Hi, we need a hand-held pick for 5 inch photomasks. Our cleanroom customers still move masks by gloved hand between boxes, aligners, microscopes and solvent dishes, and they scratch chrome or drop plates. One person should pick up a mask lying flat, carry it, look it over under a lamp and set it down, all with one hand. Masks are to SEMI P1: 126.6 to 127.0 mm square, 2.3 mm thick, 81 g. Nothing may touch a face more than 3 mm in from the edge. Boxes and stages leave 4 mm of air under the edge. I want 2 mm clear on each side when the tool goes down around a mask, and 80 mm of free height over its middle for the lamp.

The hold mustn't depend on how hard someone squeezes. It has to stand three times the mask's weight, never press the edges with more than 20 N, and be adjustable by a couple of newtons with an ordinary hand tool. If a mask does slip, it mustn't fall. Working it should take 35 N at the fingers at most. Keep the tool under 350 g. It gets wiped with isopropanol, rinsed in deionised water and cleaned in an ultrasonic bath 330 by 150 mm inside. It works in ISO class 3 rooms, and static on the mask must leak away gently to the operator's earthed glove.

We'd sell about 200 a year, and I'd like to build one for 250 euros. We're a small machining shop with three-axis mills and a lathe. Tooling money is 2,000 euros for the whole product, and one fitter does all the assembly.

## Design

**What may touch the mask**

The 3 mm border decides the layout. Tweezers on one edge would carry the mask as a cantilever: 0.8 N at 63.5 mm is 50 N·mm, or 150 N·mm at three times the weight. Jaws that reach 3 mm in have at most 3 mm of couple arm, so they would press the face with 50 N or more. A fork underneath touches the patterned side. So I grip two opposite edges, pushing in the plane of the glass.

The hold must not depend on the hand, so a spring closes the tool and the fingers only open it. Tongs closed by the hand would be simpler, but a nervous operator could press with any force. Here a harder squeeze only opens the tool further.

The hand stays behind the mask. A long fixed arm bridges over to the far edge, and a short arm on a finger lever takes the near edge. With two swinging arms, the operator could not first rest a steady groove on one edge. The bridge's underside is 114.5 mm above the far tip's underside, which leaves over 100 mm above the glass.

**Arms that bend, and a stop that allows for it**

The arms are 5 mm square stainless 316 bar. The grip acts 113 mm below the bridge, and 140 mm of bridge stands free. With EI of 1.0e7 N·mm², the leg gives 113³/3EI = 0.05 mm/N and the bridge 113² × 140/EI = 0.18. With the short arm and some give at the pins, I count on about a quarter of a millimetre per newton, so nearly 4 mm at 15 N. Aluminium bar of this size would give about 10 mm. Thicker steel would be stiffer, but 6 mm bar adds about 30 g, most of it far in front of the hand.

I accept the flex and set the empty gap at 121.6 mm, 5 mm under the smallest mask. The lever then hangs clear of its closed stop even at 15 N, and the whole spring load reaches the glass. A gap only 1 mm under size would let the lever reach its stop before the grip had built up.

The flex also lifts the far tip. At 13 N the bridge rises 13 × 113 × 140²/2EI = 1.4 mm, and the lever's swing lowers the near groove by about 0.4 mm. I therefore set the near tip 1.8 mm higher, so the grooves come level on a mask.

**Spring, lever and adjustment**

The spring acts 101 mm behind the pivot and the near groove lies 83 mm below it. The spring has 1 mm wire, 12 mm outside diameter and 12 active coils, which gives 0.55 N/mm. It is 61 mm free and 44 mm fitted, so it starts at 17 × 0.55 = 9.3 N. That is 11.3 N at the groove, and about 13 N once a mask has swung the lever off its stop. The spring is soft enough that the 0.4 mm spread in mask width changes the grip by only about 0.3 N.

An M3 cap screw in the handle's roof moves the spring seat. Backed out 3.5 mm, the seat lies on the roof and the grip is about 11 N. Run in 4 mm, the head bottoms in its recess at about 15 N. Nobody can set 20 N.

The lever turns 10.5 degrees until its back lies flat on the roof of the handle's channel. The pads are then 137.1 mm apart, but the lips are what must pass the mask, and they stand 133.8 mm apart. At rest, a horn on the lever's nose meets the handle's front face about 21 mm above the pivot. Both stops are plastic on plastic, so no metal strikes metal and sheds particles.

**Handle, lever and tips in dissipative acetal**

Handle and lever hold about 142 cm³ between them. That is about 200 g in acetal; in aluminium they alone would use up the 350 g. A static-dissipative grade, 10^6 to 10^9 ohms, carries charge gently from pads through tips, pins and arms to the glove. Acetal also bears isopropanol and water.

At 200 a year, moulds for the handle, lever and tip would swallow the tooling money, so all three are milled from plate. The handle is a channel 16.4 mm wide between 5.3 mm walls, open below and at both ends, so it drains after the bath. Its pivot holes and front face are cut in one set-up, as are the lever's bore and horn, and so the closed stop needs no setting.

One tip design serves both arms. Its groove is 2.5 mm deep with 45 degree flanks, and its lower lip is 0.5 mm thick at the nose. The flanks lead the glass onto seven rubber studs standing 0.5 mm proud of the root. The lip then reaches 2 mm under the mask and catches it if it slips. The studs are conductive fluoroelastomer cord, 2 mm thick, pushed into 1.6 mm blind holes, so there is no glue to dissolve. The tips are not tumbled, because grit would stay in the groove.

The fixed arm is sawn, bent once at 30 mm radius and set in a gauge. The moving arm is a straight sawn length. Both are drilled and reamed in jigs, tumbled and passivated. The spring is coiled from stainless wire, and its seat is turned from acetal rod. I buy the dowel pins and the screw. Each arm joint has two 2.5 mm pins, pressed into the acetal. The lever turns on a 3 mm pin, dry, because grease has no place near a mask.

**Putting it together**

The studs go into the tips first, wetted with isopropanol, and are trimmed level over a 0.5 mm shim once dry. The fixed arm is pinned into the handle and the moving arm into the lever. The fitter runs in the screw from above, lays the handle on its back, drops on the seat and spring, lowers the lever and presses in the pivot pin. The tips go on last, and then the grip is set against a load cell.

**Check against the brief**

- Mask size: met; the pads stand 121.6 mm apart empty and 137.1 mm open, and the groove's root is 2.5 mm wide, which takes 126.6 to 127.0 × 2.3 mm.
- Contact border of 3 mm: met, 2 mm; 2.5 mm even with the studs pressed flush.
- Clearance of 2 mm a side: met, (133.8 − 127)/2 = 3.4 mm.
- Air under the edge: missed on setting down; picking up is to be tested in each box. The far lip gets under with 2 mm, but the near one dips 1.4 mm lower when fully open, so 3.4 of the 4 mm is used. On setting down, the gripped lips hang 3.1 mm under the glass and the near one swings 2.8 mm lower as it opens fully, 5.9 mm in all, so the hand has to rise meanwhile. A shallower lower flank and a more level swing of the near tip have to be worked out before release. The tool cannot lift a mask off a flat plate.
- Free height of 80 mm: met, over 100 mm.
- A hold that doesn't depend on the squeeze: missed. No squeeze adds to the grip, but fingers on the lever take some of it off, and a full squeeze drops the mask. The handle needs a catch that keeps the lever from opening, wherever the mask has stopped it, until the thumb frees it. How it locks at any angle, without play and without shedding particles, has to be worked out.
- Three times the weight: to be tested, wet and dry. The fingers that carry the tool bear on the lever, which I estimate takes 6 N off the grip. The lightest setting then leaves 5 N, and 2.4 N needs a friction coefficient of 2.4/(2 × 5) = 0.24. This is the price of a slim trigger under the hand. A catch without play brings it down to 2.4/(2 × 11) = 0.11, but only if the fingers come off the lever before the lift; otherwise it holds the lever at the 5 N.
- A slipped mask: the lips lie under both edges; to be tested.
- Edge force under 20 N, and adjustable: the limit is missed, the adjustment met. A steady hold is about 11 to 15 N, set with a hexagon key, but a lever let go suddenly strikes harder: even without a run-up the force doubles, to 2 × 11 = 22 N at the lightest setting. The lever needs a damper on its closing stroke that bears the bath and lets out no oil or grease. Its kind, place and strength have to be worked out, and the peak is to be tested at the firmest setting, with the lever let go from fully open.
- Finger force under 35 N: met with all four fingers behind the guard. The spring reaches 22 N at the firmest setting, so a pull centred less than about 64 mm from the pivot needs more than 35 N. A guard 12 mm deep, milled in one with the lever, therefore keeps the hand 40 mm back from the pivot: the four fingers of a small hand, about 70 mm across, then pull at 75 mm or beyond, with 22 × 101/75 = 30 N at most, and 123 − 40 = 83 mm of lever is left to hold. A finger can still be put ahead of the guard, so the instructions show the whole hand behind it.
- Mass: 298 g as modelled; to be weighed again with the catch and damper.
- Bath: met, 290 × 120 mm lying on its side.
- Isopropanol and water: met by the materials. Strong acids would attack the acetal.
- Solvent dishes: open. Acetone and other ketones swell the studs' rubber, so you need to tell me which solvents the dishes hold; for ketones the studs need another rubber.
- ISO class 3 and the leak path for static: to be tested, with a particle count and a resistance reading from each tip to the handle and lever.
- 250 euros: not costed. One tip design, arms of stock bar, bought pins and no moulds serve it.
- Tooling of 2,000 euros: not costed; it has to cover form cutters, drill jigs and a bending gauge.

The model that follows has no catch or damper yet, nor the shallower flank and the more level swing. All of these hold up its release, and the catch and damper together must weigh less than 52 g.

design.py (build123d, millimetres) builds the pieces and their assembly, and ends with product, the parts list, where each made piece names the folder of its shop programs. Its other words: bodies: what moves as one, the first standing still; joins: how the copies of a body hold; joints: a tree, each at 0 in the pose drawn; holds_by: the pair that keeps a setting, or hand, or load; stops: copies that meet at the end of a range; springs: their two ends; order: each copy with the way it comes from, and how far; show: about six seconds of the product at work; stands: false if it is held, hung or bolted down; carries: the load of its use; yearly: how many are made in a year; spec: the ratings, loads, sizes and flows of such a product.

FILE: design.py
"""Manual photomask pick, horizontal type. A spring closes it on two opposite edges of the mask."""
from math import cos, radians, sin, sqrt, tan

from build123d import *


# Places on handle, lever and arms are measured from the pivot: x towards the tail, z up.
PIVOT_HEIGHT = 89

# Arms, of 5 mm cold-drawn square bar, and the slots that take them
BAR = 5
BAR_SLOT = BAR + 0.05
SLOT_DEPTH = BAR + 0.5  # the pins locate the bar, and the gap behind it rinses out
SLOT_R = 1.5
BEND_R = 30  # at the centre line
MOVING_X, MOVING_TOP = -17.5, 23.5
BRIDGE_END = 17.5
BRIDGE_PINS = (-3.5, 11)  # x
NOSE_PINS = (-10.5, 7)  # z

# Plain dowel pins, ISO 2338 m6, pressed into the acetal; the arms are reamed H7 for them
PIN_D, PIVOT_D = 2.5, 3
PIN_LENGTH, PIVOT_LENGTH = 24, 26
PIN_MOUTH = 3  # leads the pin into the arm
PRESS = 0.03
CHEEK_BORE, WALL_BORE = PIN_D - PRESS, PIVOT_D - PRESS
PIVOT_BORE = PIVOT_D + 0.03  # the lever's running fit

# Lever
LEVER_W = 16
NOSE_TOP, NOSE_BOTTOM = 13, -16
KNEE_X, KNEE_R = 24, 12
GRIP_ANGLE, GRIP_LENGTH, GRIP_T = 20.5, 95, 13.5
LEVER_CORNER_R = 3
EDGE_R = 1  # of lever and tips
HORN_T, HORN_R, HORN_ROOT_R = 3, 1.5, 4.5  # closed stop: the horn on the nose meets the handle's front
BACK, BACK_R = 15.5, 30  # the level back behind the horn
BROW_X, BROW_R = 40, 6  # where the back starts to fall to the grip
WAIST, WAIST_R = 32, 12  # where it joins the grip, from the knee
GUARD, GUARD_T, GUARD_H = 12, 4, 12  # finger guard: its back face, from the knee, is 40 from the pivot along the grip
GUARD_R, GUARD_ROOT_R = 2, 4.5
OPEN = 10.5  # degrees, until the lever's back lies on the roof

# Handle
HANDLE_W = 27
CHANNEL_W = LEVER_W + 0.4
FRONT, REAR = -11.5, 136
TOP, BOTTOM = 30.5, -9.5
CROWN_X, CROWN_R = 59, 200  # where the top starts to droop, and its radius
DROOP_X, DROOP, DROOP_R = 70, 11, 100  # the same for the lower edge, with its angle
CORNER_R = 5
HANDLE_EDGE_R = 2
ROOF, ROOF_R = 20, 60  # the channel's roof at the front, and its bend
ROOF_TAIL = 1.5  # its height at the tail

# Spring and adjuster; depths run from the handle's top, down the screw's axis
TILT = 15
SCREW_D, SCREW_PITCH, SCREW_LENGTH, HEAD_H = 3, 0.5, 20, 3
SCREW_SUNK = 3.5  # a grip of 13 N, of which carrying the tool by its lever takes 6; backed out flush, 11 N
SCREW_IN = 4  # further, until the head bottoms in its recess: 15 N
RECESS_D, RECESS_DEPTH = 6, SCREW_SUNK + HEAD_H + SCREW_IN
ROOF_T = RECESS_DEPTH + 2 * SCREW_D  # the roof's thickness at the adjuster
SEAT_D, SEAT_T = 12, 1.5
CUP_D, CUP_MOUTH, CUP_DEPTH = 3.2, 4.4, HEAD_H + SCREW_LENGTH - ROOF_T
SPIGOT_D, SPIGOT_LENGTH, SPIGOT_CHAMFER = 9, 16, 1
SPRING_D, WIRE, COILS, SPRING_FREE = 12, 1, 12, 61  # 0.55 N/mm; its foot stands in a pocket in the lever
NEST_D, NEST_DEPTH, NEST_FLOOR = 12.4, 2, 65.5
POCKET_W, SWING = 12.8, 2  # room for the spring as the lever turns
DRAIN_D = 2.5  # lets solvent out of the pocket
SEAT_TOP = ROOF_T + SCREW_SUNK
SPRING_FITTED = NEST_FLOOR - SEAT_TOP - SEAT_T

# Tips: x from the back towards the mask. Grooves and pads take a 5 inch mask (SEMI P1), 126.6 to 127 x 2.3.
MASK, MASK_T = 126.6, 2.3
GRIP = 15  # newtons, the rating
EMPTY_GAP = MASK - 5  # the arms give 4 mm at the rated grip, so the mask keeps the lever off its stop
NEAR_RISE = 1.8  # gripping lifts the far tip and lowers the near one: the grooves are level on a mask
TIP_T, TIP_W, TIP_H = 10.5, 24, 25.5
TIP_PINS = (17.5, 23)  # z
ARM_END = 15
LIP = 0.5  # at its nose; it needs 2 mm of room under the mask's edge
GROOVE_DEPTH, GROOVE_ROOT = 2.5, 2.5  # a flat root between flanks of 45 degrees
GROOVE_Z = LIP + GROOVE_DEPTH + GROOVE_ROOT / 2
PADS, PAD_PITCH, PAD_D = 7, 3.4, 2  # a row of rubber studs in the root
PAD_FACE, PAD_LENGTH = 8.5, 3.5  # the lip reaches 2 under the mask
PAD_BORE, PAD_MOUTH = 1.6, 2.1  # the hole grips the thinnest cord, and its mouth leads the stud in
# The stud stands on the hole's floor; what the squeeze adds to its length is trimmed off after fitting
PAD_BORE_DEPTH = TIP_T - GROOVE_DEPTH - (PAD_FACE - PAD_LENGTH)
PAD_YS = [PAD_PITCH * (n - (PADS - 1) / 2) for n in range(PADS)]

NEAR_BACK = MOVING_X + BAR / 2
FAR_BACK = NEAR_BACK - 2 * PAD_FACE - EMPTY_GAP
FIXED_X = FAR_BACK + BAR / 2
BRIDGE_Z = TOP - BAR / 2
FAR_FOOT, NEAR_FOOT = (ARM_END + rise - PIVOT_HEIGHT for rise in (0, NEAR_RISE))
FAR_PINS, NEAR_PINS = ([z + rise - PIVOT_HEIGHT for z in TIP_PINS] for rise in (0, NEAR_RISE))

# The adjuster's axis is square to the crown, and its origin lies on it.
ADJUSTER = Pos(CROWN_X, 0, TOP - CROWN_R) * Rot(Y=TILT) * Pos(Z=CROWN_R)
UP = Vector(sin(radians(TILT)), 0, cos(radians(TILT)))


def on_axis(depth):
    return ADJUSTER.position - UP * depth


def corner(sketch, point):
    return sketch.vertices().sort_by_distance(point)[0]


def arm_slot(length):
    """An open slot for that length of bar; its corners round off beyond the bar's end."""
    with BuildSketch(mode=Mode.PRIVATE) as slot:
        RectangleRounded(2 * (length + SLOT_R), BAR_SLOT, SLOT_R)
    return slot.sketch


def handle_outline():
    crown_end = (REAR, TOP - CROWN_R + sqrt(CROWN_R**2 - (REAR - CROWN_X) ** 2))
    tail_end = (REAR, BOTTOM - (REAR - DROOP_X) * tan(radians(DROOP)))
    with BuildSketch() as outline:
        with BuildLine():
            Polyline((CROWN_X, TOP), (FRONT, TOP), (FRONT, BOTTOM), (DROOP_X, BOTTOM), tail_end, crown_end)
            RadiusArc((CROWN_X, TOP), crown_end, CROWN_R)
        make_face()
        fillet(corner(outline, (DROOP_X, BOTTOM)), DROOP_R)
        fillet([corner(outline, p) for p in ((FRONT, TOP), (FRONT, BOTTOM), tail_end, crown_end)], CORNER_R)
    return outline.sketch


# The roof's sloping part, square to the adjuster, runs from knee to heel.
ROOF_KNEE, ROOF_HEEL = ((on_axis(ROOF_T).X + (on_axis(ROOF_T).Z - z) / tan(radians(TILT)), z) for z in (ROOF, ROOF_TAIL))


def make_handle():
    with BuildPart() as handle:
        with BuildSketch(Plane.XZ):
            add(handle_outline())
        extrude(amount=HANDLE_W / 2, both=True)
        fillet(handle.faces().filter_by(Axis.Y).edges(), HANDLE_EDGE_R)
        with BuildSketch(Plane.XZ) as channel:
            Polygon((FRONT, ROOF), (FRONT, -TOP), (REAR, -TOP), (REAR, ROOF_TAIL), ROOF_HEEL, ROOF_KNEE, align=None)
            fillet(corner(channel, ROOF_KNEE), ROOF_R)
        extrude(amount=CHANNEL_W / 2, both=True, mode=Mode.SUBTRACT)
        inner = handle.edges().filter_by_position(Axis.Y, -CHANNEL_W / 2, CHANNEL_W / 2).filter_by(Plane.XZ)
        fillet([edge for edge in inner if edge.bounding_box().min.Z < 0], HANDLE_EDGE_R)
        with BuildSketch(Plane.XY.offset(TOP)), Locations((FRONT, 0)):
            add(arm_slot(BRIDGE_END - FRONT))
        extrude(amount=-SLOT_DEPTH, mode=Mode.SUBTRACT)
        with Locations(Plane.XZ):
            Hole(WALL_BORE / 2)
            with Locations([(x, BRIDGE_Z) for x in BRIDGE_PINS]):
                Hole(CHEEK_BORE / 2)
        with Locations(ADJUSTER):
            CounterBoreHole(SCREW_D / 2, RECESS_D / 2, RECESS_DEPTH)
    return handle.part


def lever_outline():
    nose, knee = MOVING_X - BAR / 2, Vector(KNEE_X, NOSE_BOTTOM)
    heel, crest, waist = (knee + Vector(p).rotate(Axis.Z, -GRIP_ANGLE) for p in ((GRIP_LENGTH, 0), (GRIP_LENGTH, GRIP_T), (WAIST, GRIP_T)))
    roof = Axis((0, ROOF, 0), (1, 0, 0)).located(Rot(Z=-OPEN))
    brow, shoulder = roof.intersect(Plane.YZ.offset(BROW_X)), roof.intersect(Plane.ZX.offset(BACK))
    root, horn = (FRONT, BACK), [(FRONT, MOVING_TOP), (FRONT - HORN_T, MOVING_TOP)]
    *guard, guard_root = (knee + Vector(p).rotate(Axis.Z, -GRIP_ANGLE) for p in ((GUARD - GUARD_T, -GUARD_H), (GUARD, -GUARD_H), (GUARD, 0)))
    with BuildSketch() as outline:
        Polygon((nose, NOSE_TOP), (nose, NOSE_BOTTOM), knee, *guard, guard_root, heel, crest, waist, brow, shoulder, root, *horn, align=None)
        for point, radius in ((knee, KNEE_R), (guard_root, GUARD_ROOT_R), (waist, WAIST_R), (brow, BROW_R), (shoulder, BACK_R), (root, HORN_ROOT_R)):
            fillet(corner(outline, point), radius)
        fillet([corner(outline, p) for p in horn], HORN_R)
        fillet([corner(outline, p) for p in guard], GUARD_R)
        fillet([corner(outline, p) for p in ((nose, NOSE_TOP), (nose, NOSE_BOTTOM), heel, crest)], LEVER_CORNER_R)
    return outline.sketch


def make_lever():
    with BuildPart() as lever:
        with BuildSketch(Plane.XZ):
            add(lever_outline())
        extrude(amount=LEVER_W / 2, both=True)
        fillet(lever.faces().filter_by(Axis.Y).edges(), EDGE_R)
        with Locations((MOVING_X - BAR / 2, 0, 0)):
            Box(2 * SLOT_DEPTH, BAR_SLOT, 2 * TOP, mode=Mode.SUBTRACT)
        with Locations(Plane.XZ):
            Hole(PIVOT_BORE / 2)
            with Locations([(MOVING_X, z) for z in NOSE_PINS]):
                Hole(CHEEK_BORE / 2)
        with BuildSketch(Plane(ADJUSTER)):
            SlotCenterPoint((SWING / 2, 0), (0, 0), POCKET_W)
        extrude(amount=NEST_DEPTH - NEST_FLOOR, mode=Mode.SUBTRACT)
        with Locations(ADJUSTER):
            CounterBoreHole(DRAIN_D / 2, NEST_D / 2, NEST_FLOOR)
    return lever.part


def make_fixed_arm():
    with BuildPart() as arm:
        with BuildLine(Plane.XZ):
            FilletPolyline((BRIDGE_END, BRIDGE_Z), (FIXED_X, BRIDGE_Z), (FIXED_X, FAR_FOOT), radius=BEND_R)
        with BuildSketch(Plane.YZ.offset(BRIDGE_END)), Locations((0, BRIDGE_Z)):
            Rectangle(BAR, BAR)
        sweep()
        with Locations(Plane.XZ.offset(BAR / 2)), Locations([(x, BRIDGE_Z) for x in BRIDGE_PINS] + [(FIXED_X, z) for z in FAR_PINS]):
            CounterSinkHole(PIN_D / 2, PIN_MOUTH / 2, counter_sink_angle=90)
    return arm.part


def make_moving_arm():
    with BuildPart() as arm:
        with BuildSketch(Plane.XY.offset(NEAR_FOOT)):
            Rectangle(BAR, BAR)
        extrude(amount=MOVING_TOP - NEAR_FOOT)
        with Locations(Plane.XZ.offset(BAR / 2)), Locations([(0, z) for z in (*NEAR_PINS, *NOSE_PINS)]):
            CounterSinkHole(PIN_D / 2, PIN_MOUTH / 2, counter_sink_angle=90)
    return arm.part


def make_tip():
    with BuildPart() as tip:
        Box(TIP_T, TIP_W, TIP_H, align=(Align.MIN, Align.CENTER, Align.MIN))
        lip = tip.edges().sort_by_distance((TIP_T, 0, 0))[0]
        fillet([edge for edge in tip.edges() if edge != lip], EDGE_R)
        with BuildSketch(Plane.XZ), Locations((TIP_T, GROOVE_Z)):
            Trapezoid(GROOVE_ROOT + 2 * GROOVE_DEPTH, GROOVE_DEPTH, 45, rotation=90, align=(Align.CENTER, Align.MIN))
        extrude(amount=TIP_W / 2, both=True, mode=Mode.SUBTRACT)
        with Locations(Plane.YZ.offset(TIP_T - GROOVE_DEPTH)), Locations([(y, GROOVE_Z) for y in PAD_YS]):
            CounterSinkHole(PAD_BORE / 2, PAD_MOUTH / 2, PAD_BORE_DEPTH, counter_sink_angle=90)
        with BuildSketch(Plane.YZ), Locations((0, TIP_H)):
            add(arm_slot(TIP_H - ARM_END), rotation=90)
        extrude(amount=SLOT_DEPTH, mode=Mode.SUBTRACT)
        with Locations(Plane.XZ), Locations([(BAR / 2, z) for z in TIP_PINS]):
            Hole(CHEEK_BORE / 2)
    return tip.part


def make_pad():
    with BuildPart() as pad:
        Cylinder(PAD_D / 2, PAD_LENGTH, align=(Align.CENTER, Align.CENTER, Align.MAX))
    return pad.part


def make_spring_seat():
    """The cup slips over the screw's end, and the spigot guides the spring."""
    with BuildPart() as seat:
        Cylinder(SEAT_D / 2, SEAT_T, align=(Align.CENTER, Align.CENTER, Align.MAX))
        Cylinder(SPIGOT_D / 2, SEAT_T + SPIGOT_LENGTH, align=(Align.CENTER, Align.CENTER, Align.MAX))
        chamfer(seat.edges().sort_by(Axis.Z)[0], SPIGOT_CHAMFER)
        CounterSinkHole(CUP_D / 2, CUP_MOUTH / 2, CUP_DEPTH, counter_sink_angle=90)
    return seat.part


def make_spring():
    with BuildPart() as spring:
        with BuildSketch():
            Circle(SPRING_D / 2)
            Circle(SPRING_D / 2 - WIRE, mode=Mode.SUBTRACT)
        extrude(amount=SPRING_FITTED)
    return spring.part


def make_adjuster():
    """Socket cap screw, ISO 4762, threaded up to its head."""
    head_d, key, key_depth, edge = 5.5, 2.5, 1.5, 0.3
    with BuildPart() as screw:
        Cylinder(head_d / 2, HEAD_H, align=(Align.CENTER, Align.CENTER, Align.MIN))
        Cylinder(SCREW_D / 2, SCREW_LENGTH, align=(Align.CENTER, Align.CENTER, Align.MAX))
        ends = screw.edges().filter_by(GeomType.CIRCLE).sort_by(Axis.Z)
        chamfer([ends[0], ends[-1]], edge)
        with BuildSketch(Plane.XY.offset(HEAD_H)):
            RegularPolygon(key / 2, 6, major_radius=False)
        extrude(amount=-key_depth, mode=Mode.SUBTRACT)
    return screw.part


def make_pin(d, length):
    with BuildPart() as pin:
        Cylinder(d / 2, length, align=(Align.CENTER, Align.CENTER, Align.MIN))
        chamfer(pin.edges().filter_by(GeomType.CIRCLE), d / 10)
    return pin.part


def across(x, z, length):
    """Place of a pin that lies centred across the tool."""
    return Pos(x, length / 2, z) * Rot(X=90)


PIVOT = Pos(Z=PIVOT_HEIGHT)
TIPS = [Pos(X=FAR_BACK), Pos(NEAR_BACK, 0, NEAR_RISE) * Rot(Z=180)]

if __name__ == "__main__":
    tip, pad = make_tip(), make_pad()
    pin, nose_pin = make_pin(PIN_D, PIN_LENGTH), make_pin(PIN_D, LEVER_W)
    assembly = Compound(children=[
        PIVOT * make_handle(),  # Handle-1
        PIVOT * make_lever(),  # Lever-1
        PIVOT * make_fixed_arm(),  # Fixed arm-1
        PIVOT * Pos(X=MOVING_X) * make_moving_arm(),  # Moving arm-1
        *[place * tip for place in TIPS],  # Tip
        *[place * Pos(PAD_FACE, y, GROOVE_Z) * Rot(Y=90) * pad for place in TIPS for y in PAD_YS],  # Pad
        *[PIVOT * across(x, BRIDGE_Z, PIN_LENGTH) * pin for x in BRIDGE_PINS],  # Cross pin
        *[PIVOT * across(FIXED_X, z, PIN_LENGTH) * pin for z in FAR_PINS],  # Cross pin
        *[PIVOT * across(MOVING_X, z, PIN_LENGTH) * pin for z in NEAR_PINS],  # Cross pin
        *[PIVOT * across(MOVING_X, z, LEVER_W) * nose_pin for z in NOSE_PINS],  # Nose pin
        PIVOT * across(0, 0, PIVOT_LENGTH) * make_pin(PIVOT_D, PIVOT_LENGTH),  # Pivot pin-1
        PIVOT * ADJUSTER * Pos(Z=-SCREW_SUNK - HEAD_H) * make_adjuster(),  # Adjuster-1
        PIVOT * ADJUSTER * Pos(Z=-SEAT_TOP) * make_spring_seat(),  # Spring seat-1
        PIVOT * ADJUSTER * Pos(Z=-NEST_FLOOR) * make_spring(),  # Spring-1
    ])


def placed(depth):
    return on_axis(depth) + PIVOT.position


def pressed(copies, holder):
    return [[copy, holder, "press"] for copy in copies]


BRIDGE, FAR, NEAR = ([f"Cross pin-{n}", f"Cross pin-{n + 1}"] for n in (1, 3, 5))
NOSE = ["Nose pin-1", "Nose pin-2"]
FAR_PADS, NEAR_PADS = ([f"Pad-{first + n}" for n in range(PADS)] for first in (1, PADS + 1))
# Charge leaks from the mask through pads, tips, pins and arms to handle and lever, and so to the glove.
ACETAL = {"material": "acetal (POM)", "grade": "static-dissipative POM-C ESD, 1e6 to 1e9 ohms"}
RUBBER = {"material": "rubber FKM", "grade": "carbon-filled conductive FKM, 70 Shore A, under 1e6 ohms"}
STEEL = {"material": "stainless steel 316", "finish": "stainless steel"}
STAINLESS = {"material": "stainless steel 304", "finish": "stainless steel"}
SIDE = {"from": [0, -1, 0], "travel": 30}
LIGHTEST, FIRMEST = (360 * travel / SCREW_PITCH for travel in (-SCREW_SUNK, SCREW_IN))

product = {
    "name": "Manual photomask pick, 5 inch",
    "yearly": 200,
    "pieces": {
        "Handle": {"folder": "handle", **ACETAL, "finish": "black plastic"},
        "Lever": {"folder": "lever", **ACETAL, "finish": "#0a2470 plastic"},
        "Fixed arm": {"folder": "fixed_arm", **STEEL},
        "Moving arm": {"folder": "moving_arm", **STEEL},
        "Tip": {"folder": "tip", **ACETAL, "finish": "black plastic"},
        "Pad": {"folder": "pad", **RUBBER, "finish": "black rubber"},
        "Spring seat": {"folder": "spring_seat", **ACETAL, "finish": "black plastic"},
        "Spring": {"folder": "spring", **STAINLESS},  # of spring-hard wire
        "Cross pin": {"bought": f"ISO2338 {PIN_D}x{PIN_LENGTH}", **STAINLESS},
        "Nose pin": {"bought": f"ISO2338 {PIN_D}x{LEVER_W}", **STAINLESS},
        "Pivot pin": {"bought": f"ISO2338 {PIVOT_D}x{PIVOT_LENGTH}", **STAINLESS},
        "Adjuster": {"bought": f"ISO4762 M{SCREW_D}x{SCREW_LENGTH}", **STAINLESS},
    },
    "bodies": {
        "frame": ["Handle-1"],
        "lever": ["Lever-1", "Moving arm-1", "Tip-2", *NEAR_PADS, *NOSE, *NEAR],
        "adjuster": ["Adjuster-1", "Spring seat-1"],  # the seat is only sprung against the screw's end, and need not turn
    },
    "joins": [
        *pressed([*BRIDGE, "Pivot pin-1"], "Handle-1"),
        *pressed(NOSE, "Lever-1"),
        *pressed(FAR + FAR_PADS, "Tip-1"),
        *pressed(NEAR + NEAR_PADS, "Tip-2"),
    ],
    "joints": [
        {"name": "squeeze", "type": "hinge", "on": "frame", "moves": "lever", "at": PIVOT.position, "axis": [0, -1, 0], "range": [0, OPEN]},
        {"name": "preload", "type": "screw", "on": "frame", "moves": "adjuster", "at": placed(0), "axis": -UP, "pitch": SCREW_PITCH,
         "range": [LIGHTEST, FIRMEST], "holds_by": ["Adjuster-1", "Handle-1"]},
    ],
    "stops": [
        {"joint": "squeeze", "at": 0, "between": ["Lever-1", "Handle-1"]},
        {"joint": "squeeze", "at": OPEN, "between": ["Lever-1", "Handle-1"]},
        {"joint": "preload", "at": LIGHTEST, "between": ["Spring seat-1", "Handle-1"]},
        {"joint": "preload", "at": FIRMEST, "between": ["Adjuster-1", "Handle-1"]},
    ],
    "springs": [{"copy": "Spring-1", "from": ["lever", placed(NEST_FLOOR)], "to": ["adjuster", placed(SEAT_TOP + SEAT_T)]}],
    "order": [
        {"put": ["Handle-1"]},
        {"put": ["Fixed arm-1"], "from": [0, 0, 1], "travel": 20},
        {"put": BRIDGE, **SIDE},
        {"put": ["Adjuster-1"], "from": UP, "travel": 35},
        {"put": ["Spring seat-1"], "from": -UP, "travel": 40},
        {"put": ["Spring-1"], "from": -UP, "travel": 40},
        {"group": "lever", "steps": [
            {"put": ["Lever-1"]},
            {"put": ["Moving arm-1"], "from": [-1, 0, 0], "travel": 15},
            {"put": NOSE, **SIDE},
        ]},
        {"put": ["@lever"], "from": -UP, "travel": 60},
        {"put": ["Pivot pin-1"], **SIDE},
        {"group": "far tip", "steps": [{"put": ["Tip-1"]}, {"put": FAR_PADS, "from": [1, 0, 0], "travel": 10}]},
        {"put": ["@far tip"], "from": [0, 0, -1], "travel": 20},
        {"put": FAR, **SIDE},
        {"group": "near tip", "steps": [{"put": ["Tip-2"]}, {"put": NEAR_PADS, "from": [-1, 0, 0], "travel": 10}]},
        {"put": ["@near tip"], "from": [0, 0, -1], "travel": 20},
        {"put": NEAR, **SIDE},
    ],
    "show": [
        {"move": {"squeeze": OPEN}, "seconds": 1},
        {"move": {"squeeze": 0}, "seconds": 1},
        {"move": {"preload": 720}, "seconds": 1.5},
        {"move": {"squeeze": OPEN}, "seconds": 1},
        {"move": {"squeeze": 0}, "seconds": 1.5},
    ],
    "stands": False,
    "carries": [{"on": ["Tip-1", "Tip-2"], "newtons": 2.4}],  # three times the mask's weight
    "spec": {
        "mates": [["Tip-1", "mask nest 126.6", [(FAR_BACK + NEAR_BACK) / 2, 0, GROOVE_Z - MASK_T / 2], [0, 0, 1]]],
        "loads": [
            {"on": "Tip-1", "newtons": GRIP, "way": [-1, 0, 0], "at": [FAR_BACK + PAD_FACE, 0, GROOVE_Z]},
            {"on": "Tip-2", "newtons": GRIP, "way": [1, 0, 0], "at": [NEAR_BACK - PAD_FACE, 0, GROOVE_Z + NEAR_RISE]},
            {"joint": "squeeze", "newtons": 100},  # a hard squeeze; under 30 N opens it fully
            {"on": "Lever-1", "newtons": 100, "way": [0, 0, 1]},  # against the roof
            {"on": "Lever-1", "newtons": 100, "way": [0, 0, -1]},  # against the horn
        ],
        "wetted": ["Tip-1", "Tip-2", "Fixed arm-1", "Moving arm-1", *FAR_PADS, *NEAR_PADS, *FAR, *NEAR],
        "meets": ["isopropanol", "deionised water"],
        "range_c": [15, 40],
        "size": [REAR - FAR_BACK, HANDLE_W, PIVOT_HEIGHT + TOP],
        "grams": 298,
    },
}
